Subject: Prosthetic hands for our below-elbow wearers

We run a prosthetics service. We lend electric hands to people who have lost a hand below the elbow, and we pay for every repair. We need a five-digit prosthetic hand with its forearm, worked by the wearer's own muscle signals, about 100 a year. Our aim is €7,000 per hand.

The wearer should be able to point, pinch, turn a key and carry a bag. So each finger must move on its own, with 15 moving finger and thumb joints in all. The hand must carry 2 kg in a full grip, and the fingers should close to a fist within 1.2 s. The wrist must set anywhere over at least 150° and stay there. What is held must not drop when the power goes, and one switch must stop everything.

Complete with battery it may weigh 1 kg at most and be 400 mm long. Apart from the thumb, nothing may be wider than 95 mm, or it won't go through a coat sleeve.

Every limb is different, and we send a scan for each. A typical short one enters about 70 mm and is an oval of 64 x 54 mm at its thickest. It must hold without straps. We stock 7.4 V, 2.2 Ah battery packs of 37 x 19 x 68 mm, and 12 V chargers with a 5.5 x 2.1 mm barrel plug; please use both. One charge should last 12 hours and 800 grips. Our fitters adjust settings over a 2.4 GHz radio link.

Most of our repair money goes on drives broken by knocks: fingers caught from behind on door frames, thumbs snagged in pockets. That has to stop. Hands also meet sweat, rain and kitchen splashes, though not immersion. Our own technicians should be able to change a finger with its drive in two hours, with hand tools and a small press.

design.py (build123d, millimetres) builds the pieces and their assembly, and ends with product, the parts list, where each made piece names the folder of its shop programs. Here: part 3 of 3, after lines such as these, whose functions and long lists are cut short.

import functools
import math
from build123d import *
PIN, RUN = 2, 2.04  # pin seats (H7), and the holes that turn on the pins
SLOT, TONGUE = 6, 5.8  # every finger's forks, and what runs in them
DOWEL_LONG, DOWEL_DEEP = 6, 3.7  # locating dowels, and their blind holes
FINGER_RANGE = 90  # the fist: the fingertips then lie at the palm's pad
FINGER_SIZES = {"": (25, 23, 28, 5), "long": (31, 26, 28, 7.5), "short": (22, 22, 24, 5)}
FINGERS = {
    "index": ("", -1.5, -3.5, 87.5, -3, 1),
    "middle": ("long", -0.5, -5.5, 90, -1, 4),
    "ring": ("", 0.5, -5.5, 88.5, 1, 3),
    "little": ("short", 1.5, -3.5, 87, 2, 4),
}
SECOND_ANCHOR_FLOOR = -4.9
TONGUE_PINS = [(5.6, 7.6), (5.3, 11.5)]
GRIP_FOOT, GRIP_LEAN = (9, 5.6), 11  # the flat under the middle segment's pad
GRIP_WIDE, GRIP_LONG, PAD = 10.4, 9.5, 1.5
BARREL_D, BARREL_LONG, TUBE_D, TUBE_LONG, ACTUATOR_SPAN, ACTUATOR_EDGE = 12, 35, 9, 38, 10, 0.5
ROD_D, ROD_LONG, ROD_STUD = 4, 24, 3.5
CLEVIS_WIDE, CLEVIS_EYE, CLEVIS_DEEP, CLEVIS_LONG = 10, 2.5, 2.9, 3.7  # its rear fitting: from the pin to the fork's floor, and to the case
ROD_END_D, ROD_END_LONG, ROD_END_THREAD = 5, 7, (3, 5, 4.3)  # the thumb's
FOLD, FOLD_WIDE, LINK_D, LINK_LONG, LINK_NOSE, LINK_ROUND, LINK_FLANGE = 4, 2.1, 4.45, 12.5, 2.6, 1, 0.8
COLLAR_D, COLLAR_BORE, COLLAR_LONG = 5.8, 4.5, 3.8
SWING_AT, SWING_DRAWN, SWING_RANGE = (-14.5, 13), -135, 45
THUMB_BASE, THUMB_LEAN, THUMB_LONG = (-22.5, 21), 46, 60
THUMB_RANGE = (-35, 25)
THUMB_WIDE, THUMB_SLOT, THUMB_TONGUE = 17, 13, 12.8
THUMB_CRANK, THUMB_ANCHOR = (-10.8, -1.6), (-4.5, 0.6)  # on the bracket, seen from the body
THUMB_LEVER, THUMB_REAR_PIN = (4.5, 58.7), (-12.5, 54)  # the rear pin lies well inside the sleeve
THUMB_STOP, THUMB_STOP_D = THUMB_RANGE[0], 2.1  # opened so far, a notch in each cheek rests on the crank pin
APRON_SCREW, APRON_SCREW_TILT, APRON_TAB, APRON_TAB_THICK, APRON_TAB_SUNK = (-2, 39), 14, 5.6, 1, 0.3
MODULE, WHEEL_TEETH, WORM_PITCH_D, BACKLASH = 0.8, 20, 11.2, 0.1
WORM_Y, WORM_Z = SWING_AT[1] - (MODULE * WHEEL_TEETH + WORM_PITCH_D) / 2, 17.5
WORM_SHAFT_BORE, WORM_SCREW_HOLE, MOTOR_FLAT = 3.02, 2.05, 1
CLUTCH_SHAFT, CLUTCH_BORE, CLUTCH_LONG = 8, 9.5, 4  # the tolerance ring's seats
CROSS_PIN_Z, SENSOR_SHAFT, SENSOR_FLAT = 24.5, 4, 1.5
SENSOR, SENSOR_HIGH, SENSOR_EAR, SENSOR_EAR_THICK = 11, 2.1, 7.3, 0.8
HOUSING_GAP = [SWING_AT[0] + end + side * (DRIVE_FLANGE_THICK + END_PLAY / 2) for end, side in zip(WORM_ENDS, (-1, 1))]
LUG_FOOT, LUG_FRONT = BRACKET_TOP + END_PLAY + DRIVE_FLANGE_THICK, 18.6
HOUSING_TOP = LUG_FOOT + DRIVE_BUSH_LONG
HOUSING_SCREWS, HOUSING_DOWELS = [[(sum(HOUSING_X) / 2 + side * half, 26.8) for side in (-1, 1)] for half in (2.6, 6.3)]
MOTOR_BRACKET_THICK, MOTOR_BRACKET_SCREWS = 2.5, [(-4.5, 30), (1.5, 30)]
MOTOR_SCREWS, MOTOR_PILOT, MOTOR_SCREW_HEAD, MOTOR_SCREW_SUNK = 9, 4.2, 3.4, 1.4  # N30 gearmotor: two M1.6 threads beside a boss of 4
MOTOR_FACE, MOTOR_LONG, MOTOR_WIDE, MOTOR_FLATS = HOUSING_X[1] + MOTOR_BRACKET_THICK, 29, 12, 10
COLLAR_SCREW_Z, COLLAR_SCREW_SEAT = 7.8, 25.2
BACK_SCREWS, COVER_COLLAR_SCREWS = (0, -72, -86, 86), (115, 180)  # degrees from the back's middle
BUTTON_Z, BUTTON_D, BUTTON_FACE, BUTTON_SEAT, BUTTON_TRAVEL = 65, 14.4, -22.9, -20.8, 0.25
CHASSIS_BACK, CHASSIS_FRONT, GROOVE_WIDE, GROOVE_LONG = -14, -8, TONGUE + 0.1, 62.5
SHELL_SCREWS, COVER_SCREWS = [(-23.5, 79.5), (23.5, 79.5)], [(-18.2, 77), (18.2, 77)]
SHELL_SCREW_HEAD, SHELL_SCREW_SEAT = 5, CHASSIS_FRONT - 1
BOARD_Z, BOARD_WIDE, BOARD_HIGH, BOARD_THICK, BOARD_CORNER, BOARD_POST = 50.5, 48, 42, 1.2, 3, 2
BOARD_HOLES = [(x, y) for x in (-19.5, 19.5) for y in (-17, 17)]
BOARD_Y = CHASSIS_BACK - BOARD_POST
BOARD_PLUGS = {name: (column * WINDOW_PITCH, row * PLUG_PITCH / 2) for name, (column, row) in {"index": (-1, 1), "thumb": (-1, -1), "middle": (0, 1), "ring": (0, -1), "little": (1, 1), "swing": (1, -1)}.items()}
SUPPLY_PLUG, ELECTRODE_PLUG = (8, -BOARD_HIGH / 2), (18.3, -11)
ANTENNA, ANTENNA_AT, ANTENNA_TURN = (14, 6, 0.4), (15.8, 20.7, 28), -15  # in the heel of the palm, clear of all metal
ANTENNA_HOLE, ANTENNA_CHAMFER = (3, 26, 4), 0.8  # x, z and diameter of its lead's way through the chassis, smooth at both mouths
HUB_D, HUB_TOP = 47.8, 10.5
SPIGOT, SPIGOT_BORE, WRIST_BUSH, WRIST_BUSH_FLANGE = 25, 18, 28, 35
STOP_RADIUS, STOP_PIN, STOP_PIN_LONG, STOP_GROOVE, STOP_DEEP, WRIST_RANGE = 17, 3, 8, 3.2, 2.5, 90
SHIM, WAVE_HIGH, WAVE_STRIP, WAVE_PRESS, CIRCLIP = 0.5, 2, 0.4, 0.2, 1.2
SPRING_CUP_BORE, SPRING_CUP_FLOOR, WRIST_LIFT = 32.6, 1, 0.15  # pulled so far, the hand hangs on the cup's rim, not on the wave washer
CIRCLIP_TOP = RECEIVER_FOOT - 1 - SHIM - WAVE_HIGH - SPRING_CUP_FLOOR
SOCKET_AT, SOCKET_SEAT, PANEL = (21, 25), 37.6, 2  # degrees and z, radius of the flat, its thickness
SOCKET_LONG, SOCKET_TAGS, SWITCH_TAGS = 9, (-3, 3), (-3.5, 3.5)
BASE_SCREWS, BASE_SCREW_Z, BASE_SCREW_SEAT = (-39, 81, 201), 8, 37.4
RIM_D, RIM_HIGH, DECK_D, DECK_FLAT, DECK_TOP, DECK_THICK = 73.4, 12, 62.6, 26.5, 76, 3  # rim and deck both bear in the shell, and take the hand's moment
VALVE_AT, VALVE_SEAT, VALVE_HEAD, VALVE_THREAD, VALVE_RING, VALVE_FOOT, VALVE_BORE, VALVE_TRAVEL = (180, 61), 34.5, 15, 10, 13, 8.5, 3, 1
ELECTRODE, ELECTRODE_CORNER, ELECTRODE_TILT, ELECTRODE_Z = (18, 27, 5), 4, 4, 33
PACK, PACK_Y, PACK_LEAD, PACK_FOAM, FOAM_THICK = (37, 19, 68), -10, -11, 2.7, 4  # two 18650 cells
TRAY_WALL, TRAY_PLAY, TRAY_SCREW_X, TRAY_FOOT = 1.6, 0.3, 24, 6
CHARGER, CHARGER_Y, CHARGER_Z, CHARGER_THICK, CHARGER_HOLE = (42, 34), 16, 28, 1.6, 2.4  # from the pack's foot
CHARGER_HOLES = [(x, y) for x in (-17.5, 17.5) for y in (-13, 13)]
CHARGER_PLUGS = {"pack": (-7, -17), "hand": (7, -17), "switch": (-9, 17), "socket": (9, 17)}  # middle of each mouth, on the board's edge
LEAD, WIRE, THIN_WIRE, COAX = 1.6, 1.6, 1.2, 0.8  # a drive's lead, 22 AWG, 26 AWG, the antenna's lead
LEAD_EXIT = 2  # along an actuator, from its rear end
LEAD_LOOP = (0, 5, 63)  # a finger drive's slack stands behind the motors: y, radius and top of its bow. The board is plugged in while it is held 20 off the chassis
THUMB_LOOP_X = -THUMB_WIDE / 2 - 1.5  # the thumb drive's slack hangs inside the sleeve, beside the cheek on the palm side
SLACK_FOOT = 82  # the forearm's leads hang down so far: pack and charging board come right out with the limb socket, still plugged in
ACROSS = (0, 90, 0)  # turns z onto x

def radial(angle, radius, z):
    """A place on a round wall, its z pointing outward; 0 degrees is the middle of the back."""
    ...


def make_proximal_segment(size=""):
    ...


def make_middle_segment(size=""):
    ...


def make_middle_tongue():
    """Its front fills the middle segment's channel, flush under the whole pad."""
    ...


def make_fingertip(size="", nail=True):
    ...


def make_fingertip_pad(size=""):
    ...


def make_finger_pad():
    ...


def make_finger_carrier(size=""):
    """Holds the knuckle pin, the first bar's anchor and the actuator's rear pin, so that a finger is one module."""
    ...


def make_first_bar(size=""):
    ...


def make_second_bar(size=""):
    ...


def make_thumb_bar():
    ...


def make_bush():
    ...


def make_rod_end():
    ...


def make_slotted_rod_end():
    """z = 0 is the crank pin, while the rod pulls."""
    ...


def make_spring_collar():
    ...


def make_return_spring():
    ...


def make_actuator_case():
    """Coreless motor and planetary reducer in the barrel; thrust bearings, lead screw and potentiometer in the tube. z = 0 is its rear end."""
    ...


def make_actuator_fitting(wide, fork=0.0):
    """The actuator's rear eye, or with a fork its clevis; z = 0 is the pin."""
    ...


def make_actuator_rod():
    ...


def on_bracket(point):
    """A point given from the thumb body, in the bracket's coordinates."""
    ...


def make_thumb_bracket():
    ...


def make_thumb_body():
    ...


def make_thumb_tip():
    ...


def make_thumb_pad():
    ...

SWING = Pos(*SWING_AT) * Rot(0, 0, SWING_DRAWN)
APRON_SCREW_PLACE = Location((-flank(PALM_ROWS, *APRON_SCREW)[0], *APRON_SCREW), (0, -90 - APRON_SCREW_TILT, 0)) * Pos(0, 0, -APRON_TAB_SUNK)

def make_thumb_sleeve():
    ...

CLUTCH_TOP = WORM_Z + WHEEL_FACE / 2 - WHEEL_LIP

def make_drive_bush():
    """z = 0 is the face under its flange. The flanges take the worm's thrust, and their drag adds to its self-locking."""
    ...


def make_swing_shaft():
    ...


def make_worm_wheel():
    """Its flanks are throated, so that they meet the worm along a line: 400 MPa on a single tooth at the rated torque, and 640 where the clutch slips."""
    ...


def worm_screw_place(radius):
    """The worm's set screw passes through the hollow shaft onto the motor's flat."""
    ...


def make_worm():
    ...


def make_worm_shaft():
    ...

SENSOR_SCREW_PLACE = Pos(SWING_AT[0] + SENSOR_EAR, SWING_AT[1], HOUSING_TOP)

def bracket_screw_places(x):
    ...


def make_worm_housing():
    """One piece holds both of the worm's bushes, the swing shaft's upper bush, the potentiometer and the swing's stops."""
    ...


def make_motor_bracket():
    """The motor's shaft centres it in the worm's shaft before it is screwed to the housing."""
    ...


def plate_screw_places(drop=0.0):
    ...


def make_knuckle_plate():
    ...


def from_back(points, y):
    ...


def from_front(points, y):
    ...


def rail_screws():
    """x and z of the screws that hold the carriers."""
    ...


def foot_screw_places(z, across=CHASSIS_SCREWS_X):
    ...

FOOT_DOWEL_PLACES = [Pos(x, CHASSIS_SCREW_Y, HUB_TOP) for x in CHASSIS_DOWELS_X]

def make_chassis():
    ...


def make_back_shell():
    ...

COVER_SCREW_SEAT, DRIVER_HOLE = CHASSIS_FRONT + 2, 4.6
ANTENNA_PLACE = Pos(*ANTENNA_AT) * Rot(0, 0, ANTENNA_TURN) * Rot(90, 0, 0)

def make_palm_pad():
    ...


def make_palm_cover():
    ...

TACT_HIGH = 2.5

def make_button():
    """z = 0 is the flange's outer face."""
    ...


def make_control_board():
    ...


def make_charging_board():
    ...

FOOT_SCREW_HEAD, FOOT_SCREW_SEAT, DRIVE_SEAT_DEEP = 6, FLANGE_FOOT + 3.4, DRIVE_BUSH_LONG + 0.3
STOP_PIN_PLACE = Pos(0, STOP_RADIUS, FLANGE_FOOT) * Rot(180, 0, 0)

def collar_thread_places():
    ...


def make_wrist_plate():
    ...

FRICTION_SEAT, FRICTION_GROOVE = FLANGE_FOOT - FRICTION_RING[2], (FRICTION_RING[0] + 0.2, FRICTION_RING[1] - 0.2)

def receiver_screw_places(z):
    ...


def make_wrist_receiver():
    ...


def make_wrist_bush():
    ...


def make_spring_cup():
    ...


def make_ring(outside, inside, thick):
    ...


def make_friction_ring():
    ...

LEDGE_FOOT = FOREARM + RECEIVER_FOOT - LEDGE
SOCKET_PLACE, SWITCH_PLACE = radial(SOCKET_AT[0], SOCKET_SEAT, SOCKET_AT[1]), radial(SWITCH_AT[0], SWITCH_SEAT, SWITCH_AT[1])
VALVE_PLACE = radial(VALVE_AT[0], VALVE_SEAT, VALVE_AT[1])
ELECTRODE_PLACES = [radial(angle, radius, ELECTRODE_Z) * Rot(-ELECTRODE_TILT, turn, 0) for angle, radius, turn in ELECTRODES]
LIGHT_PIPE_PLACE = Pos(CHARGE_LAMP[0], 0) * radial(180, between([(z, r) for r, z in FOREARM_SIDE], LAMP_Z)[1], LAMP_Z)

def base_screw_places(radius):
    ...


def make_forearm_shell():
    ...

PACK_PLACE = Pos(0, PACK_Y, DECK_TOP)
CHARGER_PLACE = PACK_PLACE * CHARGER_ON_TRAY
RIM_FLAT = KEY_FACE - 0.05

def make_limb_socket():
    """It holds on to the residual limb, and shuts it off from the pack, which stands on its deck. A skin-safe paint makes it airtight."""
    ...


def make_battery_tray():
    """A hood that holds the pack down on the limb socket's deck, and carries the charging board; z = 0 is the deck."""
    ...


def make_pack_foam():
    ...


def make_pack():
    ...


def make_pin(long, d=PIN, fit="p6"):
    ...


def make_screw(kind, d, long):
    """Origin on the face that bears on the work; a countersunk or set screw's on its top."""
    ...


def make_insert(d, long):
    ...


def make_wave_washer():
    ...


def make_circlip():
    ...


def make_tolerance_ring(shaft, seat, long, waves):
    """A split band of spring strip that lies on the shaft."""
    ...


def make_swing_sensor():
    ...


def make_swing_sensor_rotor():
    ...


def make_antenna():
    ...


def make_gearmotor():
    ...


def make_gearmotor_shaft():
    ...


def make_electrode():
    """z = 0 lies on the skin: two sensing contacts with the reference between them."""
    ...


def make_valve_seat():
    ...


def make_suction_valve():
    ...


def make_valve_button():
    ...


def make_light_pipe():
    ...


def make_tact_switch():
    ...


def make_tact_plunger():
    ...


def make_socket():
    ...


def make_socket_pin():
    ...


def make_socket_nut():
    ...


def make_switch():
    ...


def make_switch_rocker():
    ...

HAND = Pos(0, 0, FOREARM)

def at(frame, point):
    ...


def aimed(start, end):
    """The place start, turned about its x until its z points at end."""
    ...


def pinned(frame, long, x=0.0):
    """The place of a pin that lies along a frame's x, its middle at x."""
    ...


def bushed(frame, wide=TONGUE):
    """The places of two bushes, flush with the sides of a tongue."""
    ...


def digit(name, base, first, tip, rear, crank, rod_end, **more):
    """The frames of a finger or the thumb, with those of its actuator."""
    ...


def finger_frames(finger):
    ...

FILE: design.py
def thumb_frames():
    base = HAND * SWING
    first = at(base, THUMB_BASE) * Rot(THUMB_LEAN, 0, 0)
    lever = at(first, THUMB_LEVER)
    return digit("thumb", base, first, at(base, on_bracket((0, THUMB_LONG))), at(first, THUMB_REAR_PIN), at(first, THUMB_CRANK), ROD_END_LONG, lever=lever, bar=aimed(at(first, THUMB_ANCHOR), lever))


if __name__ == "__main__":
    fingers = index, middle, ring, little = [finger_frames(name) for name in FINGERS]
    thumb = thumb_frames()
    digits = [*fingers, thumb]
    worm_place = HAND * Location((SWING_AT[0], WORM_Y, WORM_Z), ACROSS)
    motor_place = HAND * Location((MOTOR_FACE, WORM_Y, WORM_Z), (0, -90, 0))
    wheel_place = HAND * Pos(*SWING_AT, WORM_Z)
    drive_bush_places = [HAND * Pos(*SWING_AT, HUB_TOP), HAND * Pos(*SWING_AT, LUG_FOOT) * Rot(180, 0, 0), *[HAND * Location((x, WORM_Y, WORM_Z), (0, turn, 0)) for x, turn in zip(HOUSING_GAP, (90, -90))]]
    board_place = HAND * from_back([(0, BOARD_Z)], BOARD_Y)[0]
    tact_place = board_place * Pos(0, BUTTON_Z - BOARD_Z, BOARD_THICK)
    grip_place = Pos(0, *GRIP_FOOT) * Rot(GRIP_LEAN, 0, 0) * Pos(0, 0, GRIP_LONG / 2 + 0.4) * Rot(-90, 0, 0)
    bush_places = [p for f in fingers for joint in ("base", "middle", "tip") for p in bushed(f[joint])] + [p for joint in ("first", "tip") for p in bushed(thumb[joint], THUMB_TONGUE)]
    short_pins = [pinned(p, 5) for f in fingers for p in (f["bars"][0], *f["levers"])]
    medium_pins = [p for f in fingers for p in (pinned(f["tip"], 10), pinned(f["bars"][1], 10, 5.6 + SECOND_ANCHOR_FLOOR), *[pinned(at(f["middle"], q), 10) for q in TONGUE_PINS], pinned(f["rear"], CLEVIS_WIDE))]
    long_pins = [pinned(f[joint], 12) for f in fingers for joint in ("base", "eye", "middle")] + [pinned(p, 12) for p in (thumb["bar"], thumb["lever"], at(thumb["base"], (0, CROSS_PIN_Z)))]
    bush, case, rod, tongue, finger_pad = make_bush(), make_actuator_case(), make_actuator_rod(), make_middle_tongue(), make_finger_pad()
    slotted_end, collar, spring, drive_bush = make_slotted_rod_end(), make_spring_collar(), make_return_spring(), make_drive_bush()
    first_bar, second_bar, tip_pad, clevis = make_first_bar(), make_second_bar(), make_fingertip_pad(), make_actuator_fitting(CLEVIS_WIDE, SLOT)
    pins, dowel = {long: make_pin(long) for long in (5, 10, 12, 16)}, make_pin(DOWEL_LONG, fit="m6")
    screw, insert, electrode = functools.cache(make_screw), functools.cache(make_insert), make_electrode()

    assembly = Compound(children=[
        Location() * make_forearm_shell(),  # Forearm shell-1
        Location() * make_limb_socket(),  # Limb socket-1
        PACK_PLACE * make_battery_tray(),  # Battery tray-1
        PACK_PLACE * make_pack(),  # Battery pack-1
        PACK_PLACE * Pos(4, 0, PACK[2] + PACK_FOAM - FOAM_THICK) * make_pack_foam(),  # Pack foam-1
        CHARGER_PLACE * make_charging_board(),  # Charging board-1
        SOCKET_PLACE * make_socket(),  # Charging socket-1
        SOCKET_PLACE * make_socket_pin(),  # Socket pin-1
        SOCKET_PLACE * make_socket_nut(),  # Socket nut-1
        SWITCH_PLACE * make_switch(),  # Main switch-1
        SWITCH_PLACE * make_switch_rocker(),  # Switch rocker-1
        *[p * insert(2.5, 4) for p in base_screw_places(RIM_FLAT)],  # Base insert
        *[p * screw("cap", 2.5, 6) for p in base_screw_places(BASE_SCREW_SEAT)],  # Base screw
        *[p * electrode for p in ELECTRODE_PLACES],  # Electrode
        VALVE_PLACE * Pos(0, 0, -VALVE_FOOT) * make_valve_seat(),  # Valve seat-1
        VALVE_PLACE * make_suction_valve(),  # Suction valve-1
        VALVE_PLACE * make_valve_button(),  # Valve button-1
        LIGHT_PIPE_PLACE * make_light_pipe(),  # Light pipe-1
        *[PACK_PLACE * Pos(side * TRAY_SCREW_X, 0, TRAY_FOOT + 2) * screw("tapping", 2.2, 6.5) for side in (-1, 1)],  # Tray screw
        *[CHARGER_PLACE * Pos(x, y, CHARGER_THICK) * screw("tapping", 2.2, 6.5) for x, y in CHARGER_HOLES],  # Tray screw
        HAND * make_wrist_receiver(),  # Wrist receiver-1
        HAND * make_wrist_bush(),  # Wrist bush-1
        HAND * Pos(0, 0, FRICTION_SEAT) * make_friction_ring(),  # Friction ring-1
        *[p * screw("cap", 3, 10) for p in receiver_screw_places(LEDGE_FOOT)],  # Receiver screw
        HAND * make_wrist_plate(),  # Wrist plate-1
        HAND * STOP_PIN_PLACE * Pos(0, 0, STOP_DEEP - STOP_PIN_LONG) * make_pin(STOP_PIN_LONG, STOP_PIN),  # Stop pin-1
        HAND * Pos(0, 0, CIRCLIP_TOP + SPRING_CUP_FLOOR + WAVE_HIGH) * make_ring(35, SPIGOT, SHIM),  # Shim ring-1
        HAND * Pos(0, 0, CIRCLIP_TOP) * make_spring_cup(),  # Spring cup-1
        HAND * Pos(0, 0, CIRCLIP_TOP + SPRING_CUP_FLOOR - WAVE_PRESS) * make_wave_washer(),  # Wave washer-1
        HAND * Pos(0, 0, CIRCLIP_TOP - CIRCLIP) * make_circlip(),  # Circlip-1
        HAND * make_chassis(),  # Chassis-1
        *[HAND * p * screw("cap", 3, 10) for p in foot_screw_places(FOOT_SCREW_SEAT)],  # Foot screw
        *[HAND * p * Pos(0, 0, -DOWEL_LONG / 2) * dowel for p in FOOT_DOWEL_PLACES + from_front(HOUSING_DOWELS, CHASSIS_FRONT)],  # Dowel
        HAND * make_knuckle_plate(),  # Knuckle plate-1
        *[HAND * p * screw("countersunk", 2, 6) for p in plate_screw_places()],  # Plate screw
        board_place * make_control_board(),  # Control board-1
        *[board_place * Pos(x, y, BOARD_THICK) * screw("pan", 2, 6) for x, y in BOARD_HOLES],  # Board screw
        tact_place * make_tact_switch(),  # Button switch-1
        tact_place * make_tact_plunger(),  # Button plunger-1
        HAND * from_back([(0, BUTTON_Z)], BUTTON_SEAT)[0] * make_button(),  # Button-1
        HAND * make_back_shell(),  # Back shell-1
        *[HAND * p * insert(2, 3) for p in from_front(SHELL_SCREWS, CHASSIS_BACK)],  # Shell insert
        *[HAND * p * screw("pan", 2, 8) for p in from_front(SHELL_SCREWS, SHELL_SCREW_SEAT)],  # Shell screw
        HAND * make_palm_cover(),  # Palm cover-1
        HAND * make_palm_pad(),  # Palm pad-1
        HAND * ANTENNA_PLACE * make_antenna(),  # Antenna-1
        *[HAND * p * screw("pan", 2, 6) for p in from_front(COVER_SCREWS, COVER_SCREW_SEAT)],  # Cover screw
        *[HAND * radial(a, COLLAR_SCREW_SEAT, COLLAR_SCREW_Z) * screw("pan", 1.6, 4) for a in BACK_SCREWS + COVER_COLLAR_SCREWS],  # Collar screw
        HAND * make_worm_housing(),  # Worm housing-1
        *[p * drive_bush for p in drive_bush_places],  # Drive bush
        *[HAND * p * screw("cap", 2.5, 12) for p in from_back(HOUSING_SCREWS, CHASSIS_BACK)],  # Housing screw
        HAND * make_motor_bracket(),  # Motor bracket-1
        *[HAND * p * screw("pan", 2, 6) for p in bracket_screw_places(MOTOR_FACE)],  # Bracket screw
        motor_place * Rot(0, 0, 90) * make_gearmotor(),  # Swing motor-1
        motor_place * make_gearmotor_shaft(),  # Swing motor shaft-1
        *[motor_place * Pos(0, side * MOTOR_SCREWS / 2, MOTOR_BRACKET_THICK - MOTOR_SCREW_SUNK) * screw("pan", 1.6, 2.5) for side in (-1, 1)],  # Motor screw
        worm_place * make_worm(),  # Worm-1
        worm_place * make_worm_shaft(),  # Worm shaft-1
        worm_place * worm_screw_place(MOTOR_FLAT + 4) * screw("set", 2, 4),  # Worm set screw-1
        thumb["base"] * make_swing_shaft(),  # Swing shaft-1
        wheel_place * make_worm_wheel(),  # Worm wheel-1
        thumb["base"] * Pos(0, 0, CLUTCH_TOP - CLUTCH_LONG) * make_tolerance_ring(CLUTCH_SHAFT, CLUTCH_BORE, CLUTCH_LONG, 12),  # Tolerance ring-1
        HAND * Pos(*SWING_AT, HOUSING_TOP) * make_swing_sensor(),  # Swing sensor-1
        thumb["base"] * Pos(0, 0, HOUSING_TOP) * make_swing_sensor_rotor(),  # Swing sensor rotor-1
        HAND * SENSOR_SCREW_PLACE * Pos(0, 0, SENSOR_EAR_THICK) * screw("pan", 1.6, 3),  # Sensor screw-1
        thumb["base"] * make_thumb_bracket(),  # Thumb bracket-1
        thumb["first"] * make_thumb_body(),  # Thumb body-1
        thumb["bar"] * make_thumb_bar(),  # Thumb bar-1
        thumb["tip"] * make_thumb_tip(),  # Thumb tip-1
        thumb["tip"] * make_thumb_pad(),  # Thumb pad-1
        thumb["base"] * make_thumb_sleeve(),  # Thumb sleeve-1
        HAND * APRON_SCREW_PLACE * Pos(0, 0, -APRON_TAB_THICK) * insert(1.6, 3),  # Sleeve insert-1
        HAND * APRON_SCREW_PLACE * screw("pan", 1.6, 4),  # Sleeve screw-1
        *[f["base"] * make_finger_carrier() for f in (index, ring, little)],  # Finger carrier
        middle["base"] * make_finger_carrier("long"),  # Tall finger carrier-1
        *[HAND * p * screw("countersunk", 2.5, 8) for p in from_back(rail_screws(), CHASSIS_BACK)],  # Carrier screw
        *[f["first"] * make_proximal_segment() for f in (index, ring)],  # Proximal segment
        middle["first"] * make_proximal_segment("long"),  # Long proximal segment-1
        little["first"] * make_proximal_segment("short"),  # Short proximal segment-1
        *[f["middle"] * make_middle_segment() for f in (index, ring)],  # Middle segment
        middle["middle"] * make_middle_segment("long"),  # Long middle segment-1
        little["middle"] * make_middle_segment("short"),  # Short middle segment-1
        *[f["middle"] * tongue for f in fingers],  # Middle tongue
        *[f["middle"] * grip_place * finger_pad for f in fingers],  # Finger pad
        *[f["tip"] * make_fingertip() for f in (index, middle, ring)],  # Fingertip
        little["tip"] * make_fingertip("short"),  # Short fingertip-1
        *[f["tip"] * tip_pad for f in (index, middle, ring)],  # Fingertip pad
        little["tip"] * make_fingertip_pad("short"),  # Short fingertip pad-1
        *[f["bars"][0] * first_bar for f in (index, ring)],  # First bar
        middle["bars"][0] * make_first_bar("long"),  # Long first bar-1
        little["bars"][0] * make_first_bar("short"),  # Short first bar-1
        *[f["bars"][1] * second_bar for f in (index, ring)],  # Second bar
        middle["bars"][1] * make_second_bar("long"),  # Long second bar-1
        little["bars"][1] * make_second_bar("short"),  # Short second bar-1
        *[f["rear"] * clevis for f in fingers],  # Actuator clevis
        thumb["rear"] * make_actuator_fitting(THUMB_TONGUE),  # Actuator eye-1
        *[d["case"] * case for d in digits],  # Actuator
        *[d["rod"] * rod for d in digits],  # Actuator rod
        thumb["eye"] * make_rod_end(),  # Rod end-1
        *[f["eye"] * slotted_end for f in fingers],  # Slotted rod end
        *[f["eye"] * collar for f in fingers],  # Spring collar
        *[f["rod"] * Pos(0, 0, LINK_FLANGE) * spring for f in fingers],  # Return spring
        *[p * bush for p in bush_places],  # Bush
        *[p * pins[5] for p in short_pins],  # Link pin
        *[p * pins[10] for p in medium_pins],  # Finger pin
        *[p * pins[12] for p in long_pins],  # Joint pin
        *[pinned(thumb[joint], 16) * pins[16] for joint in ("first", "tip", "rear", "eye")],  # Thumb pin
    ])

    # ============================================================ the product
    CHAMPAGNE, BLACK, RUBBER, ALLOY, SPRING_STRIP = "#c4c2ac anodised aluminium", "#232226 paint", "#2e2c30 rubber", "aluminium 6061-T6", "stainless spring steel 301"

    def made(name, material, finish, **more):
        return {name: {"folder": name.lower().replace(" ", "_"), "material": material, "finish": finish, **more}}

    def sized(name, size):
        return f"{size.capitalize()} {name.lower()}" if size else name

    def bought(name, what, **more):
        return {name: {"bought": what, **more}}

    def thread(male, d, pitch, start, end):
        return {"male": male, "d": d, "pitch": pitch, "from": start, "to": end}

    # Every screw that goes into metal, and each rod end, is set with medium threadlocker, and each pin with retaining compound; bushes, bars and worm are greased.
    ACTUATOR = ("folded micro linear actuator 12 x 20.5 x 38, motor beside the screw, 7.4 V, 70 N steady at 0.45 A, 150 N briefly at 1 A, 13 mm/s unloaded, stroke 12, "
                "self-locking lead screw, with potentiometer and a rear fitting that locks at any angle")
    GEARMOTOR = "micro metal gear motor N30, 6 V, 150:1, 200 rpm unloaded, 0.08 N m steady, 0.16 N m briefly at 1 A"
    SENSOR_UNIT = "miniature rotary potentiometer 10 k, 11 x 11 x 2.1, hollow rotor for a D shaft of 4, with ear and leads"
    SOCKET, SWITCH, TACT = "short DC barrel socket, panel 5.5 x 2.1, M12 x 9, flat tags, 24 V 1 A", "round rocker switch, hole 15, on-off, 3 A 250 V", "tactile switch 6 x 6 x 2.5, surface mount, 5 N"
    VALVE = "one-way suction valve for a prosthetic socket, M10 x 1, with O-ring, bonded seat and release button"
    pieces = {}
    for entry in (
        *[made(name, "PA12", BLACK) for name in ("Forearm shell", "Limb socket", "Back shell", "Palm cover")],
        *[made(name, "PA12", "#141416 plastic") for name in ("Battery tray", "Button")],
        *[made(sized(name, size), ALLOY, CHAMPAGNE) for name in ("Proximal segment", "Middle segment") for size in FINGER_SIZES],
        *[made(name, ALLOY, CHAMPAGNE) for name in ("Fingertip", "Short fingertip", "Thumb tip")],
        made("Thumb body", ALLOY, "#77756a anodised aluminium"),
        made("Thumb bracket", ALLOY, "#33322f anodised aluminium"),
        *[made(name, ALLOY, "#a5a084 anodised aluminium") for name in ("Wrist plate", "Wrist receiver")],
        *[made(name, ALLOY, "aluminium") for name in ("Knuckle plate", "Chassis", "Worm housing", "Motor bracket")],
        *[made(name, "aluminium 7075-T6", "#66574a anodised aluminium") for name in ("Finger carrier", "Tall finger carrier")],
        made("Middle tongue", "aluminium 7075-T6", "#1c1a19 anodised aluminium"),
        *[made(sized(name, size), SPRING_STRIP, "stainless steel") for name in ("First bar", "Second bar") for size in FINGER_SIZES],
        made("Thumb bar", SPRING_STRIP, "stainless steel"),
        made("Swing shaft", "alloy steel 42CrMo4", "blackened steel"),  # from quenched and tempered bar
        made("Worm", "case-hardening steel 16MnCr5", "bright steel"),
        *[made(name, "stainless steel 303", "stainless steel") for name in ("Worm shaft", "Spring cup")],
        made("Return spring", "stainless steel 304", "stainless steel"),
        *[made(name, "phosphor bronze", "bronze") for name in ("Bush", "Drive bush", "Rod end", "Slotted rod end", "Spring collar", "Worm wheel")],
        *[made(name, "rubber NBR", RUBBER) for name in ("Fingertip pad", "Short fingertip pad", "Thumb pad", "Finger pad", "Palm pad", "Friction ring")],
        made("Thumb sleeve", "silicone", RUBBER),
        made("Wrist bush", "acetal (POM)", "white plastic"),
        made("Pack foam", "foam", "dark grey foam"),
        *[made(name, "FR4", "green") for name in ("Control board", "Charging board")],
        bought("Actuator", ACTUATOR, material="steel", finish="blackened steel", grams=25),
        *[bought(name, ACTUATOR, material="stainless steel", finish="blackened steel", grams=grams) for name, grams in (("Actuator clevis", 1), ("Actuator eye", 2.5))],
        bought("Actuator rod", ACTUATOR, material="stainless steel", finish="stainless steel", grams=2, threads=[thread(True, 3, 0.5, [0, 0, 0], [0, 0, ROD_STUD])]),
        bought("Swing motor", GEARMOTOR, material="steel", finish="zinc steel", grams=12, threads=[thread(False, 1.6, 0.35, [side * MOTOR_SCREWS / 2, 0, 0], [side * MOTOR_SCREWS / 2, 0, -1.5]) for side in (-1, 1)]),
        bought("Swing motor shaft", GEARMOTOR, material="steel", finish="steel", grams=1.5),
        bought("Swing sensor", SENSOR_UNIT, material="PA6", finish="black plastic", grams=0.4),
        bought("Swing sensor rotor", SENSOR_UNIT, material="POM", finish="white plastic", grams=0.05),
        bought("Tolerance ring", "tolerance ring 8 x 9.5 x 4, stainless spring strip, slips at 1.4 N m", material="stainless steel 301", finish="stainless steel", grams=0.2),
        bought("Antenna", "self-adhesive flexible antenna 2.4 GHz, 14 x 6, with a lead of 100 and an MHF3 plug", material="PET", finish="black plastic", grams=0.2),
        bought("Electrode", "myoelectric electrode with amplifier and mains filter, sealed, 27 x 18 x 5, 3.3 V 1 mA, three-core lead", material="ABS", finish="grey plastic", grams=3.5),
        bought("Valve seat", VALVE, material="POM", finish="black plastic", grams=0.5, threads=[thread(False, VALVE_THREAD, 1, [0, 0, 0], [0, 0, VALVE_FOOT - PANEL - 0.3])]),
        bought("Suction valve", VALVE, material="POM", finish="black plastic", grams=1.1, threads=[thread(True, VALVE_THREAD, 1, [0, 0, 0.6 - VALVE_FOOT], [0, 0, 0])]),
        bought("Valve button", VALVE, material="POM", finish="grey plastic", grams=0.1),
        bought("Light pipe", "light pipe 3 x 15", material="PC", finish="clear", grams=0.13),
        bought("Battery pack", "lithium-ion battery pack 2S 18650, 7.4 V 2200 mAh, 6 A, with protection board and thermistor", material="PVC", finish="#2456a8 plastic", grams=96),
        bought("Charging socket", SOCKET, material="PA6", finish="black plastic", grams=1.4, threads=[thread(True, 12, 1, [0, 0, -SOCKET_LONG], [0, 0, 0])]),
        bought("Socket pin", SOCKET, material="brass", finish="nickel", grams=0.2),
        bought("Socket nut", SOCKET, material="brass", finish="nickel", grams=2.1, threads=[thread(False, 12, 1, [0, 0, -PANEL - 4.3], [0, 0, -PANEL])]),
        bought("Main switch", SWITCH, material="PA6", finish="black plastic", grams=2.5),
        bought("Switch rocker", SWITCH, material="PC", finish="black plastic", grams=0.6),
        bought("Button switch", TACT, material="PA6", finish="black plastic", grams=0.15),
        bought("Button plunger", TACT, material="POM", finish="grey plastic", grams=0.02),
        bought("Wave washer", "wave spring washer for bearing 6201, 32 x 25.2 x 0.4, free height 3.8, 89 N at 2", material="spring steel", finish="bright steel", grams=0.96, flexible=True),
        bought("Circlip", "shaft circlip DIN 471 25 x 1.2, groove 23.9 x 1.3", material="spring steel", finish="blackened spring steel", grams=1.84, flexible=True),
        bought("Shim ring", "shim ring 25 x 35 x 0.5, steel, DIN 988", material="steel", finish="bright steel", grams=1.85),
        *[bought(name, what) for name, what in {
            "Shell insert": "INSERT M2x3", "Base insert": "INSERT M2.5x4", "Sleeve insert": "INSERT M1.6x3", "Tray screw": "TAPPING 2.2x6.5", "Receiver screw": "ISO4762 M3x10", "Foot screw": "ISO4762 M3x10", "Housing screw": "ISO4762 M2.5x12",
            "Plate screw": "ISO10642 M2x6", "Carrier screw": "ISO10642 M2.5x8", "Board screw": "ISO7045 M2x6", "Cover screw": "ISO7045 M2x6", "Bracket screw": "ISO7045 M2x6", "Shell screw": "ISO7045 M2x8",
            "Collar screw": "ISO7045 M1.6x4", "Sleeve screw": "ISO7045 M1.6x4", "Motor screw": "ISO7045 M1.6x2.5", "Sensor screw": "ISO7045 M1.6x3", "Worm set screw": "ISO4026 M2x4"}.items()],
        *[bought(name, f"hardened dowel pin {d} {'m6' if name == 'Dowel' else 'p6'} x {long}, stainless", material="stainless steel 420", finish="bright steel", grams=round(0.0061 * d * d * long, 2))
          for name, (d, long) in {"Link pin": (PIN, 5), "Dowel": (PIN, DOWEL_LONG), "Finger pin": (PIN, 10), "Joint pin": (PIN, 12), "Thumb pin": (PIN, 16), "Stop pin": (STOP_PIN, STOP_PIN_LONG)}.items()],
        bought("Base screw", "ISO4762 M2.5x6", finish="blackened steel"),
    ):
        pieces.update(entry)

    def copies(name, *numbers):
        return [f"{name}-{n}" for n in numbers]

    def spot(frame, x=0, y=0, z=0):
        return list((frame * Pos(x, y, z)).position)

    def way(frame, x=0, y=0, z=0):
        return list((frame * Pos(x, y, z)).position - frame.position)

    def hinge(name, on, frame, **more):
        return {"name": name, "type": "hinge", "on": on, "moves": name, "at": spot(frame), "axis": way(frame, -1), **more}

    def loop(first, second, frame):
        return {"between": [first, second], "at": spot(frame), "axis": way(frame, 1)}

    def put(what, direction=None, travel=20, **more):
        return {"put": [what] if isinstance(what, str) else what, **({"from": direction, "travel": travel} if direction else {}), **more}

    def screws_in(name, places, first=1):
        return [put(f"{name}-{n}", way(place, z=1), 12) for n, place in enumerate(places, first)]

    def bushes_in(frame, pair):
        return [put(bush, way(frame, side), 4) for bush, side in zip(pair, (-1, 1))]

    bodies, joins, joints, loops, drives, springs, followers, stops, modules = {"forearm": [], "hand": []}, [], [], [], [], [], [], [], []

    def add_actuator(name, number, on, frames, fitting, rod_end, *more):
        """Returns its group; more is what slides over the rod end."""
        tube, plunger, along = f"Actuator-{number}", f"Actuator rod-{number}", way(frames["case"], z=1)
        bodies[f"{name} actuator"], bodies[f"{name} rod"] = [tube, fitting], [plunger, rod_end]
        joints.append(hinge(f"{name} actuator", on, frames["rear"]))
        joints.append({"name": f"{name} rod", "type": "slide", "on": f"{name} actuator", "moves": f"{name} rod", "at": spot(frames["rod"]), "axis": along})
        return {"group": f"{name} actuator", "steps": [put([tube, fitting, plunger]), *[put(part, along, 16) for part in (rod_end, *more)]]}

    # 89 N on the rubber ring and the bush's flange hold 0.9 N m wet and 2 N m dry; the rated load and the hand's own weight ask 0.7.
    joints.append({"name": "wrist", "type": "hinge", "on": "forearm", "moves": "hand", "at": spot(HAND), "axis": [0, 0, 1], "range": [-WRIST_RANGE, WRIST_RANGE], "holds_by": ["Friction ring-1", "Wrist plate-1"]})

    for k, (name, f) in enumerate(zip(FINGERS, fingers)):
        size, bend = FINGERS[name][0], FINGERS[name][5]
        proximal, segment, bar_1, bar_2 = [f"{sized(piece, size)}-{2 if name == 'ring' else 1}" for piece in ("Proximal segment", "Middle segment", "First bar", "Second bar")]
        tip, pad = [f"{sized(piece, size)}-1" if size == "short" else f"{piece}-{k + 1}" for piece in ("Fingertip", "Fingertip pad")]
        carrier = "Tall finger carrier-1" if size == "long" else f"Finger carrier-{max(k, 1)}"
        core, grip = f"Middle tongue-{k + 1}", f"Finger pad-{k + 1}"
        knuckle_bushes, middle_bushes, tip_bushes = [copies("Bush", 6 * k + n, 6 * k + n + 1) for n in (1, 3, 5)]
        anchor_pin, lever_pin, tip_pin = copies("Link pin", *range(3 * k + 1, 3 * k + 4))
        end_pin, second_pin, *core_pins, rear_pin = copies("Finger pin", *range(5 * k + 1, 5 * k + 6))
        knuckle_pin, crank_pin, middle_pin = copies("Joint pin", *range(3 * k + 1, 3 * k + 4))
        link, slider, coil = [f"{piece}-{k + 1}" for piece in ("Slotted rod end", "Spring collar", "Return spring")]
        bodies["hand"] += [carrier, *knuckle_bushes, anchor_pin, rear_pin]
        bodies[name] = [proximal, knuckle_pin, crank_pin, middle_pin, second_pin]
        bodies[f"{name} second"] = [segment, core, grip, *middle_bushes, lever_pin, end_pin, *core_pins]
        bodies[f"{name} tip"] = [tip, pad, *tip_bushes, tip_pin]
        bodies[f"{name} first bar"], bodies[f"{name} second bar"] = [bar_1], [bar_2]
        pressed = {carrier: [*knuckle_bushes, anchor_pin, rear_pin], proximal: bodies[name][1:], segment: [end_pin, *core_pins], core: [*middle_bushes, lever_pin, *core_pins], tip: [*tip_bushes, tip_pin]}
        joins += [[part, seat, "press"] for seat, parts in pressed.items() for part in parts] + [[grip, segment, "glue"], [grip, core, "glue"], [pad, tip, "glue"]]
        joints += [hinge(name, "hand", f["base"], range=[-bend, FINGER_RANGE - bend]), hinge(f"{name} second", name, f["middle"]), hinge(f"{name} tip", f"{name} second", f["tip"]),
                   hinge(f"{name} first bar", "hand", f["bars"][0]), hinge(f"{name} second bar", name, f["bars"][1])]
        loops += [loop(f"{name} first bar", f"{name} second", f["levers"][0]), loop(f"{name} second bar", f"{name} tip", f["levers"][1])]
        actuator = add_actuator(name, k + 1, "hand", f, f"Actuator clevis-{k + 1}", link, coil, slider)
        # The pin slides down the slot when the finger is folded from outside: by 33 degrees at the knuckle and 68 mm at the tip.
        bodies[f"{name} fold"] = [slider]
        bodies[f"{name} rod"].append(coil)
        joints.append({"name": f"{name} fold", "type": "slide", "on": f"{name} rod", "moves": f"{name} fold", "at": spot(f["eye"]), "axis": way(f["eye"], z=-1), "range": [0, FOLD]})
        followers.append({"joint": f"{name} fold", "between": [crank_pin, link], "toward": -1})
        loops.append(loop(f"{name} fold", name, f["eye"]))
        springs.append({"copy": coil, "from": [f"{name} rod", spot(f["rod"], z=LINK_FLANGE)], "to": [f"{name} fold", spot(f["eye"], z=-COLLAR_LONG / 2)]})
        stops += [{"joint": f"{name} fold", "at": end, "between": [crank_pin, link]} for end in (0, FOLD)]
        # 70 N steady and 150 N briefly, on the shortest arm of 5.4 mm; in the pinch the arm is 8, and gives 5 and 11 N before friction. Speeds are unloaded. There is no brake: the lead screw locks itself
        drives.append({"joint": name, "by": [f"Actuator-{k + 1}", f"Actuator rod-{k + 1}"], "rated": 0.38, "peak": 0.81, "speed": 90, "brake": True})
        side = way(f["base"], 1)
        modules.append({"group": f"{name} finger", "steps": [
            put(segment),
            {"group": f"{name} tip", "steps": [put(tip), *bushes_in(f["tip"], tip_bushes), put(pad, way(f["tip"], y=1), 6), put(bar_2, way(f["tip"], z=-1), 10), put(tip_pin, side, 8)]},
            put(f"@{name} tip", way(f["middle"], y=1), 20), put(end_pin, side, 14),
            {"group": f"{name} tongue", "steps": [put(core), *bushes_in(f["middle"], middle_bushes), put(bar_1, way(f["middle"], z=-1), 10), put(lever_pin, side, 8)]},
            put(f"@{name} tongue", way(f["middle"], y=1), 20), put(core_pins, side, 14), put(grip, way(f["middle"], y=1), 6),
            {"group": f"{name} carrier", "steps": [put(carrier), *bushes_in(f["base"], knuckle_bushes)]},
            put(f"@{name} carrier", way(f["base"], z=-1), 12), put(anchor_pin, side, 8),
            put(proximal, way(f["first"], y=-1), 25), put([knuckle_pin, middle_pin, second_pin], side, 16),
            actuator, put(f"@{name} actuator", way(f["base"], y=1), 20), put([crank_pin, rear_pin], side, 16)]})

    bodies["hand"] += ["Wrist plate-1", "Stop pin-1", "Shim ring-1", "Spring cup-1", "Wave washer-1", "Circlip-1", "Chassis-1", "Knuckle plate-1", "Control board-1", "Button switch-1", "Back shell-1", "Palm cover-1", "Palm pad-1", "Antenna-1", "Thumb sleeve-1",
                       "Sleeve insert-1", "Sleeve screw-1", "Worm housing-1", "Motor bracket-1", "Swing motor-1", "Swing sensor-1", "Sensor screw-1"]
    for name, count in {"Foot screw": 2, "Dowel": 4, "Plate screw": 3, "Board screw": 4, "Shell insert": 2, "Shell screw": 2, "Cover screw": 2, "Collar screw": 6, "Housing screw": 2, "Bracket screw": 2, "Motor screw": 2, "Carrier screw": 8, "Drive bush": 4}.items():
        bodies["hand"] += copies(name, *range(1, count + 1))
    crank_pin, anchor_pin, lever_pin, cross_pin = "Thumb pin-4", *copies("Joint pin", 13, 14, 15)
    bodies.update({
        "thumb swing": ["Swing shaft-1", "Worm wheel-1", "Tolerance ring-1", "Swing sensor rotor-1", "Thumb bracket-1", *copies("Bush", 25, 26), crank_pin, anchor_pin, cross_pin],
        "worm": ["Worm-1", "Worm shaft-1", "Swing motor shaft-1", "Worm set screw-1"],
        "thumb": ["Thumb body-1", *copies("Thumb pin", 1, 2, 3)],
        "thumb tip": ["Thumb tip-1", "Thumb pad-1", *copies("Bush", 27, 28), lever_pin],
        "thumb bar": ["Thumb bar-1"],
        "button": ["Button-1", "Button plunger-1"],  # the cap only lies on the plunger, captive behind the shell
        "main switch": ["Switch rocker-1"],
        "valve": ["Valve button-1"],
    })
    # The tolerance ring is the swing's clutch: above 1.4 N m, 25 N at the pad, the thumb turns aside in the wheel, also by hand and without current.
    pressed = {"Thumb bracket-1": [*copies("Bush", 25, 26), crank_pin, anchor_pin, cross_pin], "Thumb body-1": copies("Thumb pin", 1, 2, 3), "Thumb tip-1": [*copies("Bush", 27, 28), lever_pin],
               "Wrist plate-1": ["Stop pin-1", "Drive bush-1", *copies("Dowel", 1, 2)], "Chassis-1": copies("Dowel", 3, 4), "Worm housing-1": copies("Drive bush", 2, 3, 4), "Swing shaft-1": [cross_pin, "Tolerance ring-1"], "Worm wheel-1": ["Tolerance ring-1"],
               "Wrist receiver-1": ["Wrist bush-1"], "Back shell-1": [*copies("Shell insert", 1, 2), "Sleeve insert-1"], "Limb socket-1": copies("Base insert", 1, 2, 3)}  # the knurled inserts are melted in
    joins += [[part, seat, "press"] for seat, parts in pressed.items() for part in parts]
    joins += [["Thumb pad-1", "Thumb tip-1", "glue"], ["Palm pad-1", "Palm cover-1", "glue"], ["Antenna-1", "Palm cover-1", "glue"], ["Thumb sleeve-1", "Palm cover-1", "snap"], ["Thumb sleeve-1", "Thumb body-1", "snap"], ["Friction ring-1", "Wrist receiver-1", "glue"], ["Pack foam-1", "Battery pack-1", "glue"],
              ["Button switch-1", "Control board-1", "solder"], ["Main switch-1", "Forearm shell-1", "snap"], ["Light pipe-1", "Forearm shell-1", "glue"],
              *[[part, "Limb socket-1", "glue"] for part in ("Valve seat-1", *copies("Electrode", 1, 2))]]
    joints += [
        {"name": "thumb swing", "type": "hinge", "on": "hand", "moves": "thumb swing", "at": spot(wheel_place), "axis": [0, 0, -1], "range": [-SWING_RANGE, SWING_RANGE]},
        {"name": "worm", "type": "hinge", "on": "hand", "moves": "worm", "at": spot(worm_place), "axis": [1, 0, 0]},
        hinge("thumb", "thumb swing", thumb["first"], range=list(THUMB_RANGE)), hinge("thumb tip", "thumb", thumb["tip"]), hinge("thumb bar", "thumb swing", thumb["bar"]),
        {"name": "button", "type": "slide", "on": "hand", "moves": "button", "at": spot(tact_place, z=TACT_HIGH), "axis": [0, 1, 0], "range": [0, BUTTON_TRAVEL]},
        hinge("main switch", "forearm", SWITCH_PLACE, range=[0, 20]),
        {"name": "valve", "type": "slide", "on": "forearm", "moves": "valve", "at": spot(VALVE_PLACE), "axis": way(VALVE_PLACE, z=-1), "range": [0, VALVE_TRAVEL]},  # pressed, it lets the limb out
    ]
    loops += [loop("thumb bar", "thumb tip", thumb["lever"]), loop("thumb rod", "thumb swing", thumb["eye"])]
    stops += [{"joint": "wrist", "at": end, "between": ["Stop pin-1", "Wrist receiver-1"]} for end in (-WRIST_RANGE, WRIST_RANGE)]
    stops += [{"joint": "thumb swing", "at": end, "between": ["Thumb bracket-1", "Worm housing-1"]} for end in (-SWING_RANGE, SWING_RANGE)]
    stops.append({"joint": "thumb", "at": THUMB_STOP, "between": ["Thumb body-1", crank_pin]})
    thumb_actuator = add_actuator("thumb", 5, "thumb", thumb, "Actuator eye-1", "Rod end-1")
    # No brakes here either: lead screw and worm lock themselves
    drives += [{"joint": "thumb", "by": ["Actuator-5", "Actuator rod-5"], "rated": 0.63, "peak": 1.35, "speed": 68, "brake": True},  # 70 and 150 N on the shortest arm of 9 mm: 8 and 18 N at the pad
               {"joint": "thumb swing", "by": ["Swing motor-1", "Swing motor shaft-1"], "rated": 0.56, "peak": 1.1, "speed": 60, "brake": True}]  # 20:1 at 35%; the open thumb's load asks 0.53

    UP, DOWN, BACK, FRONT, LEFT, RIGHT, side = [0, 0, 1], [0, 0, -1], [0, -1, 0], [0, 1, 0], [-1, 0, 0], [1, 0, 0], way(thumb["base"], -1)
    swing_drive = {"group": "swing drive", "steps": [
        put("Worm housing-1"), put("Drive bush-2", DOWN, 4), put("Drive bush-3", path=[[3.5, 0, 0], [0, 14, 0]]), put("Drive bush-4", path=[[-3.5, 0, 0], [0, 14, 0]]), put("Worm-1", FRONT), put("Worm shaft-1", LEFT),
        {"group": "motor", "steps": [put("Motor bracket-1"), put(["Swing motor-1", "Swing motor shaft-1"], RIGHT), put(copies("Motor screw", 1, 2), LEFT, 6)]},
        put("@motor", RIGHT, 12), put("Worm set screw-1", FRONT, 6), put(copies("Bracket screw", 1, 2), RIGHT, 8),
        {"group": "wheel", "steps": [put("Worm wheel-1"), put("Tolerance ring-1", DOWN, 8)]}, put("@wheel", FRONT, 10),
        {"group": "thumb bracket", "steps": [put("Thumb bracket-1"), *bushes_in(thumb["base"], copies("Bush", 25, 26))]}, put("@thumb bracket", way(thumb["base"], y=-1)),
        put("Swing shaft-1", DOWN, 30), put(cross_pin, side, 16),
        put(["Swing sensor-1", "Swing sensor rotor-1"], UP, 5), put("Sensor screw-1", UP, 5)]}
    hand_steps = [
        put("Wrist plate-1"), put("Stop pin-1", DOWN, 10), put(["Drive bush-1", *copies("Dowel", 1, 2)], UP, 6),
        {"group": "frame", "steps": [
            put("Chassis-1"), put(copies("Dowel", 3, 4), FRONT, 6), put("Knuckle plate-1", UP, 8), put(copies("Plate screw", 1, 2, 3), UP, 8),
            *[step for module in modules for step in (module, put("@" + module["group"], FRONT, 40))], put(copies("Carrier screw", *range(1, 9)), BACK, 10),
            swing_drive, put("@swing drive", FRONT, 30), put(copies("Housing screw", 1, 2), BACK, 14)]},
        put("@frame", UP, 10), put(copies("Foot screw", 1, 2), DOWN, 14),
        {"group": "cover", "steps": [put("Palm cover-1"), put("Palm pad-1", FRONT, 15), put("Antenna-1", way(ANTENNA_PLACE, z=1), 5)]}, put("@cover", FRONT, 50), put(copies("Cover screw", 1, 2), FRONT, 30),
        {"group": "thumb", "steps": [
            put("Thumb body-1"), thumb_actuator, put("@thumb actuator", way(thumb["first"], y=1), 25), put("Thumb pin-3", side),
            {"group": "thumb tip", "steps": [put("Thumb tip-1"), *bushes_in(thumb["tip"], copies("Bush", 27, 28)), put("Thumb pad-1", way(thumb["tip"], y=1), 16), put("Thumb bar-1", DOWN, 10), put(lever_pin, side, 16)]},
            put("@thumb tip", way(thumb["first"], y=1)), put("Thumb pin-2", side)]},
        put("@thumb", way(thumb["first"], z=1), 25), put("Thumb pin-1", side), put([crank_pin, anchor_pin], side),
        # The back is still open: all leads are drawn out through the chassis and plugged in, and then the board is laid down.
        {"group": "board", "steps": [put("Control board-1"), put(["Button switch-1", "Button plunger-1"], BACK, 5)]}, put("@board", BACK, 20), put(copies("Board screw", 1, 2, 3, 4), BACK, 8),
        {"group": "back", "steps": [put("Back shell-1"), put(copies("Shell insert", 1, 2), FRONT, 6), *screws_in("Sleeve insert", [APRON_SCREW_PLACE]), put("Button-1", FRONT, 8)]}, put("@back", BACK, 40), put(copies("Shell screw", 1, 2), FRONT, 30),
        *screws_in("Collar screw", collar_thread_places()),
        put("Thumb sleeve-1", along="Thumb body-1"), *screws_in("Sleeve screw", [APRON_SCREW_PLACE]),
        {"group": "receiver", "steps": [put("Wrist receiver-1"), put("Wrist bush-1", DOWN, 14), put("Friction ring-1", UP, 5)]}, put("@receiver", DOWN, 25),
        *[put(name, DOWN, 10) for name in ("Shim ring-1", "Wave washer-1", "Spring cup-1", "Circlip-1")],
    ]
    order = [
        put("Forearm shell-1"), put(["Charging socket-1", "Socket pin-1"], way(SOCKET_PLACE, z=1), 25), put("Socket nut-1", way(SOCKET_PLACE, z=-1)), put("Light pipe-1", way(LIGHT_PIPE_PLACE, z=1)),
        {"group": "hand", "steps": hand_steps}, put("@hand", UP, 25), put(copies("Receiver screw", 1, 2, 3, 4), DOWN, 14), put(["Main switch-1", "Switch rocker-1"], way(SWITCH_PLACE, z=1), 25),
        {"group": "supply", "steps": [
            put("Limb socket-1"), *screws_in("Base insert", base_screw_places(RIM_FLAT)), *screws_in("Electrode", ELECTRODE_PLACES), *screws_in("Valve seat", [VALVE_PLACE]),
            put("Battery pack-1", UP), put("Pack foam-1", UP, 5), put("Battery tray-1", UP, 75), put(copies("Tray screw", 1, 2), UP, 10),
            put("Charging board-1", FRONT, 8), put(copies("Tray screw", 3, 4, 5, 6), FRONT, 10)]},
        put("@supply", DOWN, 150), *screws_in("Base screw", base_screw_places(BASE_SCREW_SEAT)), put(["Suction valve-1", "Valve button-1"], way(VALVE_PLACE, z=1), 12),
    ]

    def cable(d, colour, *stations):
        """Stations are (body, frame, point, direction)."""
        return {"d": d, "finish": f"{colour} rubber", "through": [[on, spot(frame, *point), way(frame, *heading)] for on, frame, point, heading in stations]}

    def board_plug(name):
        return "hand", board_place, (*BOARD_PLUGS[name], -4.3), (0, 0, 1)

    def charger_plug(name, across, leaving=False):
        x, y = CHARGER_PLUGS[name]
        return "forearm", CHARGER_PLACE, (x + across, y, CHARGER_THICK + 2.4), (0, y if leaving else -y, 0)

    def in_forearm(point, heading):
        return "forearm", Location(), point, heading

    def in_hand(point, heading):
        return "hand", HAND, point, heading

    cables, (front, bow, top) = [], LEAD_LOOP
    for name, f in zip(FINGERS, fingers):
        gap, row = BOARD_PLUGS[name]
        inward = 1 if gap > f["case"].position.X else -1
        x = gap - 1.2 * inward
        back_down = [in_hand((x, front - 1.6 * bow, BOARD_Z + 2), (0, 0.1, -1))] if row < 0 else []
        cables.append(cable(LEAD, "black", (f"{name} actuator", f["rear"], (4.1 * inward, -1.6, CLEVIS_LONG + LEAD_EXIT), (inward, -0.3, 0.8)), in_hand((x, front, top - bow), (0, 0, 1)),
                            in_hand((x, front - bow, top), (0, -1, 0)), *back_down, board_plug(name)))
    cables += [
        # The thumb's lead is tacked to the outside of the cheek with silicone adhesive. From there its service loop passes through the axis of the bend, and goes round that of the swing
        cable(LEAD, "black", ("thumb actuator", thumb["case"], (3.8, ACTUATOR_SPAN + 4.6, LEAD_EXIT), (0.2, 1, 0.8)), ("thumb", thumb["first"], (-3.7, 6.8, 30), (-0.1, 0.15, -1)),
              ("thumb", thumb["first"], (THUMB_LOOP_X, 5.5, 16.5), (-0.55, -1.3, -1)), ("thumb swing", thumb["base"], (THUMB_LOOP_X, *THUMB_BASE), (0, 1, -0.6)),
              ("thumb swing", thumb["base"], (THUMB_LOOP_X, -4, HOUSING_TOP + 1), (0.7, 0.4, 1)), in_hand((-14, 9.5, 36.2), (-0.4, -1, -0.2)),
              in_hand((-18.5, 1, 35.6), (-0.1, -1, 0)), in_hand((-18.7, -6, 40), (0, -0.5, 1)), board_plug("thumb")),
        *[cable(THIN_WIRE, "black", *start, in_hand((x, 4, 34), (0, -1, 0)), in_hand((x, -5, 39), (0, -0.6, 1)), board_plug("swing"))
          for x, start in ((19.7, [in_hand((25, 2, WORM_Z + 5), (-0.2, 0.5, 1)), in_hand((21.5, 11, 30), (-0.2, 0, 1))]),
                           (18.3, [in_hand((SWING_AT[0] + SENSOR / 2, SWING_AT[1] - 3.5, HOUSING_TOP + 1), (1, 0, 0)), in_hand((11, 12, 33.5), (1, 0, 0))]))],
        cable(COAX, "grey", ("hand", HAND * ANTENNA_PLACE, (-ANTENNA[0] / 2 + 1, 0, ANTENNA[2]), (-1, 0, 0.7)), in_hand((ANTENNA_HOLE[0], 8, ANTENNA_HOLE[1]), (0, -1, 0)), in_hand((ANTENNA_HOLE[0], CHASSIS_BACK - 1, ANTENNA_HOLE[1]), (0, -1, 0)),
              ("hand", board_place, (-3, -BOARD_HIGH / 2 + 2, BOARD_THICK + 2.6), (-0.6, 1, 0))),
        *[cable(WIRE, colour, charger_plug("hand", across, True), in_forearm((12 + across, 16, 131), (0.4, 1, 0)), in_forearm((13 + across, 21.5, 122), (0, 0, -1)), in_forearm((13 + across, 21.5, SLACK_FOOT + 8), (0, 0, -1)),
                in_forearm((20 + across, 15, SLACK_FOOT), (1, -1.3, 0)), in_forearm((24, 5 - across, SLACK_FOOT + 12), (0, -0.1, 1)), in_forearm((23, 4.5 - across, 130), (-0.1, 0, 1)), in_forearm((11 + across, 5 - across, 149), (-1, -0.2, 0.7)),
                in_hand((3 + across, -3, -12), (0, -0.1, 1)), in_hand((3 + across, -3.8, 6), (0, -0.3, 1)),
                in_hand((3.5 + across, -11.5, 14.3), (0.1, -1, 0.8)), ("hand", board_place, (SUPPLY_PLUG[0] + across, SUPPLY_PLUG[1], BOARD_THICK + 1), (0, 1, 0))) for colour, across in (("red", -1.5), ("black", 1.5))],
        *[cable(d, colour, ("forearm", PACK_PLACE, (PACK_LEAD + 0.8 * across, 0, PACK[2]), (0, 0, 1)), in_forearm((PACK_LEAD + 0.8 * across, -1, 153.5), (0, 1, 0)), in_forearm((PACK_LEAD + across, 8, 143), (0, 0.1, -1)), charger_plug("pack", across))
          for d, colour, across in ((WIRE, "red", -3), (THIN_WIRE, "white", 0), (WIRE, "black", 3))],
        *[cable(THIN_WIRE, "blue", ("forearm", SWITCH_PLACE, (0, tag, -19), (0.5, 0, -0.1)), in_forearm((-18, 3.5, 136 + tag), (-1, 0, -0.4)), in_forearm((-24, 4 + across, 124), (0, 0, -1)), in_forearm((-24, 4 + across, SLACK_FOOT + 10), (0, 0, -1)),
                in_forearm((-23 + across, 11, SLACK_FOOT + 2), (0.3, 1, 0)), in_forearm((-19 + across, 17, SLACK_FOOT + 10), (0, 0, 1)), in_forearm((-18 + across, 17, 114), (0, 0, 1)), in_forearm((-13 + across, 20, 121), (1, 0.5, 0)),
                in_forearm((-9 + across, 22, 114), (0, 0, -1)), in_forearm((-9 + across, 22, SLACK_FOOT + 3), (0, 0, -1)), in_forearm((-9 + across, 16, DECK_TOP + 2), (0, -1, 0)), charger_plug("switch", across)) for tag, across in zip(SWITCH_TAGS, (-1, 1))],
        *[cable(THIN_WIRE, colour, ("forearm", SOCKET_PLACE, (tag, 4, -SOCKET_LONG - 0.4), (0, 1, 0)), ("forearm", radial(SOCKET_AT[0], DECK_FLAT + 2, DECK_TOP), (tag / 2, 0, 0), (0.2, 1, 0)),
                in_forearm((24, -14, SLACK_FOOT + 7 + across), (0.4, 1, 0)), in_forearm((26.5, -1, SLACK_FOOT - 1 + across), (0, 1, -0.4)), in_forearm((16, 10 + across, DECK_TOP + 2), (-1, 0.2, 0)), charger_plug("socket", -across))
          for colour, tag, across in zip(("red", "black"), SOCKET_TAGS, (-1, 1))],
        *[cable(THIN_WIRE, "grey", ("forearm", place, (aside, ELECTRODE[1] / 2 - 3, ELECTRODE[2]), (aside / 10, 1, 0.3)), *[("forearm", radial(angle, radius, z), (0, 0, 0), (*heading, 0)) for angle, radius, z, heading in round_cup],
                ("forearm", radial(SOCKET_AT[0], DECK_FLAT + 1.5, DECK_TOP - 1), (across - 7, 0, 0), (-0.2, 1, 0)), in_forearm((-7.5, across - 24, 100), (0, 0, 1)), in_forearm((-7.5, across - 23.4, 128), (0, 0, 1)),
                in_forearm((-3, across - 23.4, 133), (1, 0, 0)), in_forearm((1.5, across - 23.4, 128), (0, 0, -1)), in_forearm((1.5, across - 24, SLACK_FOOT + 10), (0, 0, -1)), in_forearm((6, across - 24, SLACK_FOOT + 5), (1, 0, 0)),
                in_forearm((10.5, across - 23.8, SLACK_FOOT + 10), (0, 0, 1)), in_forearm((3 + across, -23.3, 146), (-0.2, 0, 1)), in_forearm((1 + across, -15, 152.5), (-0.1, 1, 0.1)), in_hand((across - 1, -6, -12), (0, 0, 1)),
                in_hand((across - 1, -6.3, 7), (0, -0.1, 1)), in_hand((across - 1, -12.5, 12.3), (0.2, -1, 0)), in_hand((7, across - 18.5, 13.5), (1, 0, 0.4)),
                ("hand", board_place, (14.5 + across, -BOARD_HIGH / 2 + 3, BOARD_THICK + 2.8), (0.2, 1, 0)),
                ("hand", board_place, (ELECTRODE_PLUG[0] + 2 * across, ELECTRODE_PLUG[1], BOARD_THICK + 1.5), (0, 1, 0)))
          for place, aside, across, round_cup in ((ELECTRODE_PLACES[0], 0, -0.7, [(-14, 29, 58, (0.5, 1))]), (ELECTRODE_PLACES[1], -6, 0.7, [(140, 30.5, 57, (-1, 0.4)), (90, 28.5, 64, (-1, 0)), (35, 26, 65, (-1, 0))]))],
    ]

    product = {
        "name": "Myoelectric bionic hand with forearm",
        "yearly": 100,
        "pieces": pieces,
        "bodies": bodies,
        "joins": joins,
        "joints": joints,
        "stops": stops,
        "springs": springs,
        "followers": followers,
        "loops": loops,
        "couples": [{"follows": "worm", "drive": "thumb swing", "ratio": WHEEL_TEETH, "between": ["Worm-1", "Worm wheel-1"]}],
        "slings": [["Thumb sleeve-1", "hand", "thumb"]],  # its root is snapped and screwed to the shells, and its cuff is buttoned to the thumb body
        "bends": [["Thumb sleeve-1", inside] for inside in ("Thumb bracket-1", "Thumb pin-4", "Actuator eye-1", "Actuator-5", "Actuator rod-5", "Rod end-1")],
        # Pack rail: 7.4 V from the battery pack, 2.8 A with all drives at their steady force, through the charging board's 5 A fuse and its transistor, which the main switch
        #   works; the controller keeps the sum of the six currents under 4.8 A. The main switch is the stop: it cuts all six drives, and their screws and the worm hold without current.
        # Logic rail: 3.3 V, 0.4 A, from the control board's step-down converter, for the controller, six potentiometers, two electrodes and the sounder.
        # Charging: 12 V, 0.8 A at the socket; the charger gives 8.4 V, 1 A, and reads the pack's thermistor.
        # Five actuators: one bridge of four MOSFETs each, which the controller pulses down from the 1.6 A of a stall to 1 A; a five-core lead carries the motor and the potentiometer, which goes to an analogue input.
        # Swing motor: the sixth bridge, pulsed down to 6 V and limited to 1 A. Its potentiometer sits on the swing shaft, behind the clutch, and shares the motor's plug:
        #   every axis knows its place at power-up.
        # Two electrodes, over the flexors and the extensors: 3.3 V, ground and signal each, through the wrist to analogue inputs of the controller. The antenna in the palm serves for
        #   setting up, and for the radio armband that is sold as an accessory.
        # The button is an input of the controller; a long press opens the hand. A sounder on the control board beeps at power-up and from 6.8 V down; at 6.4 V, before the pack's
        #   protection cuts out, the hand only opens. The charger's lamp burns until the pack is full.
        "cables": cables,
        "drives": drives,
        # The rated 2 kg lie in four fingers; the thumb takes as much as one of them.
        "tools": [*[{"on": f"Finger pad-{k}", "at": spot(f["middle"] * grip_place, z=PAD), "payload_kg": 0.5} for k, f in enumerate(fingers, 1)], {"on": "Thumb pad-1", "at": spot(thumb["tip"], 0, 9, 24), "payload_kg": 0.5}],
        "order": order,
        "show": [
            {"move": {"thumb swing": 25, "thumb": 4.7}, "seconds": 0.6},
            {"move": {"index": 47}, "seconds": 0.8},  # the pinch
            {"move": {"thumb": -25}, "seconds": 0.7},
            {"move": {"thumb swing": -SWING_RANGE, "wrist": 60, "middle": 40, "ring": 40, "little": 40}, "seconds": 1.3},
            {"move": {name: FINGER_RANGE - row[5] for name, row in FINGERS.items()}, "seconds": 0.8},  # the fist
            {"move": {"index": 65}, "seconds": 0.4},
            {"move": {"thumb": 19}, "seconds": 0.9},  # the key grip
            {"move": {"thumb": 0}, "seconds": 0.4},
            {"move": {"index": 0, "middle": 0, "ring": 0, "little": 0}, "seconds": 1.2},
            {"move": {"thumb swing": 0, "wrist": 0}, "seconds": 0.9},
        ],
        "spec": {"grams": 835, "volts": 7.4},  # the mass is an estimate: 535 g of hand and 300 g of forearm
    }
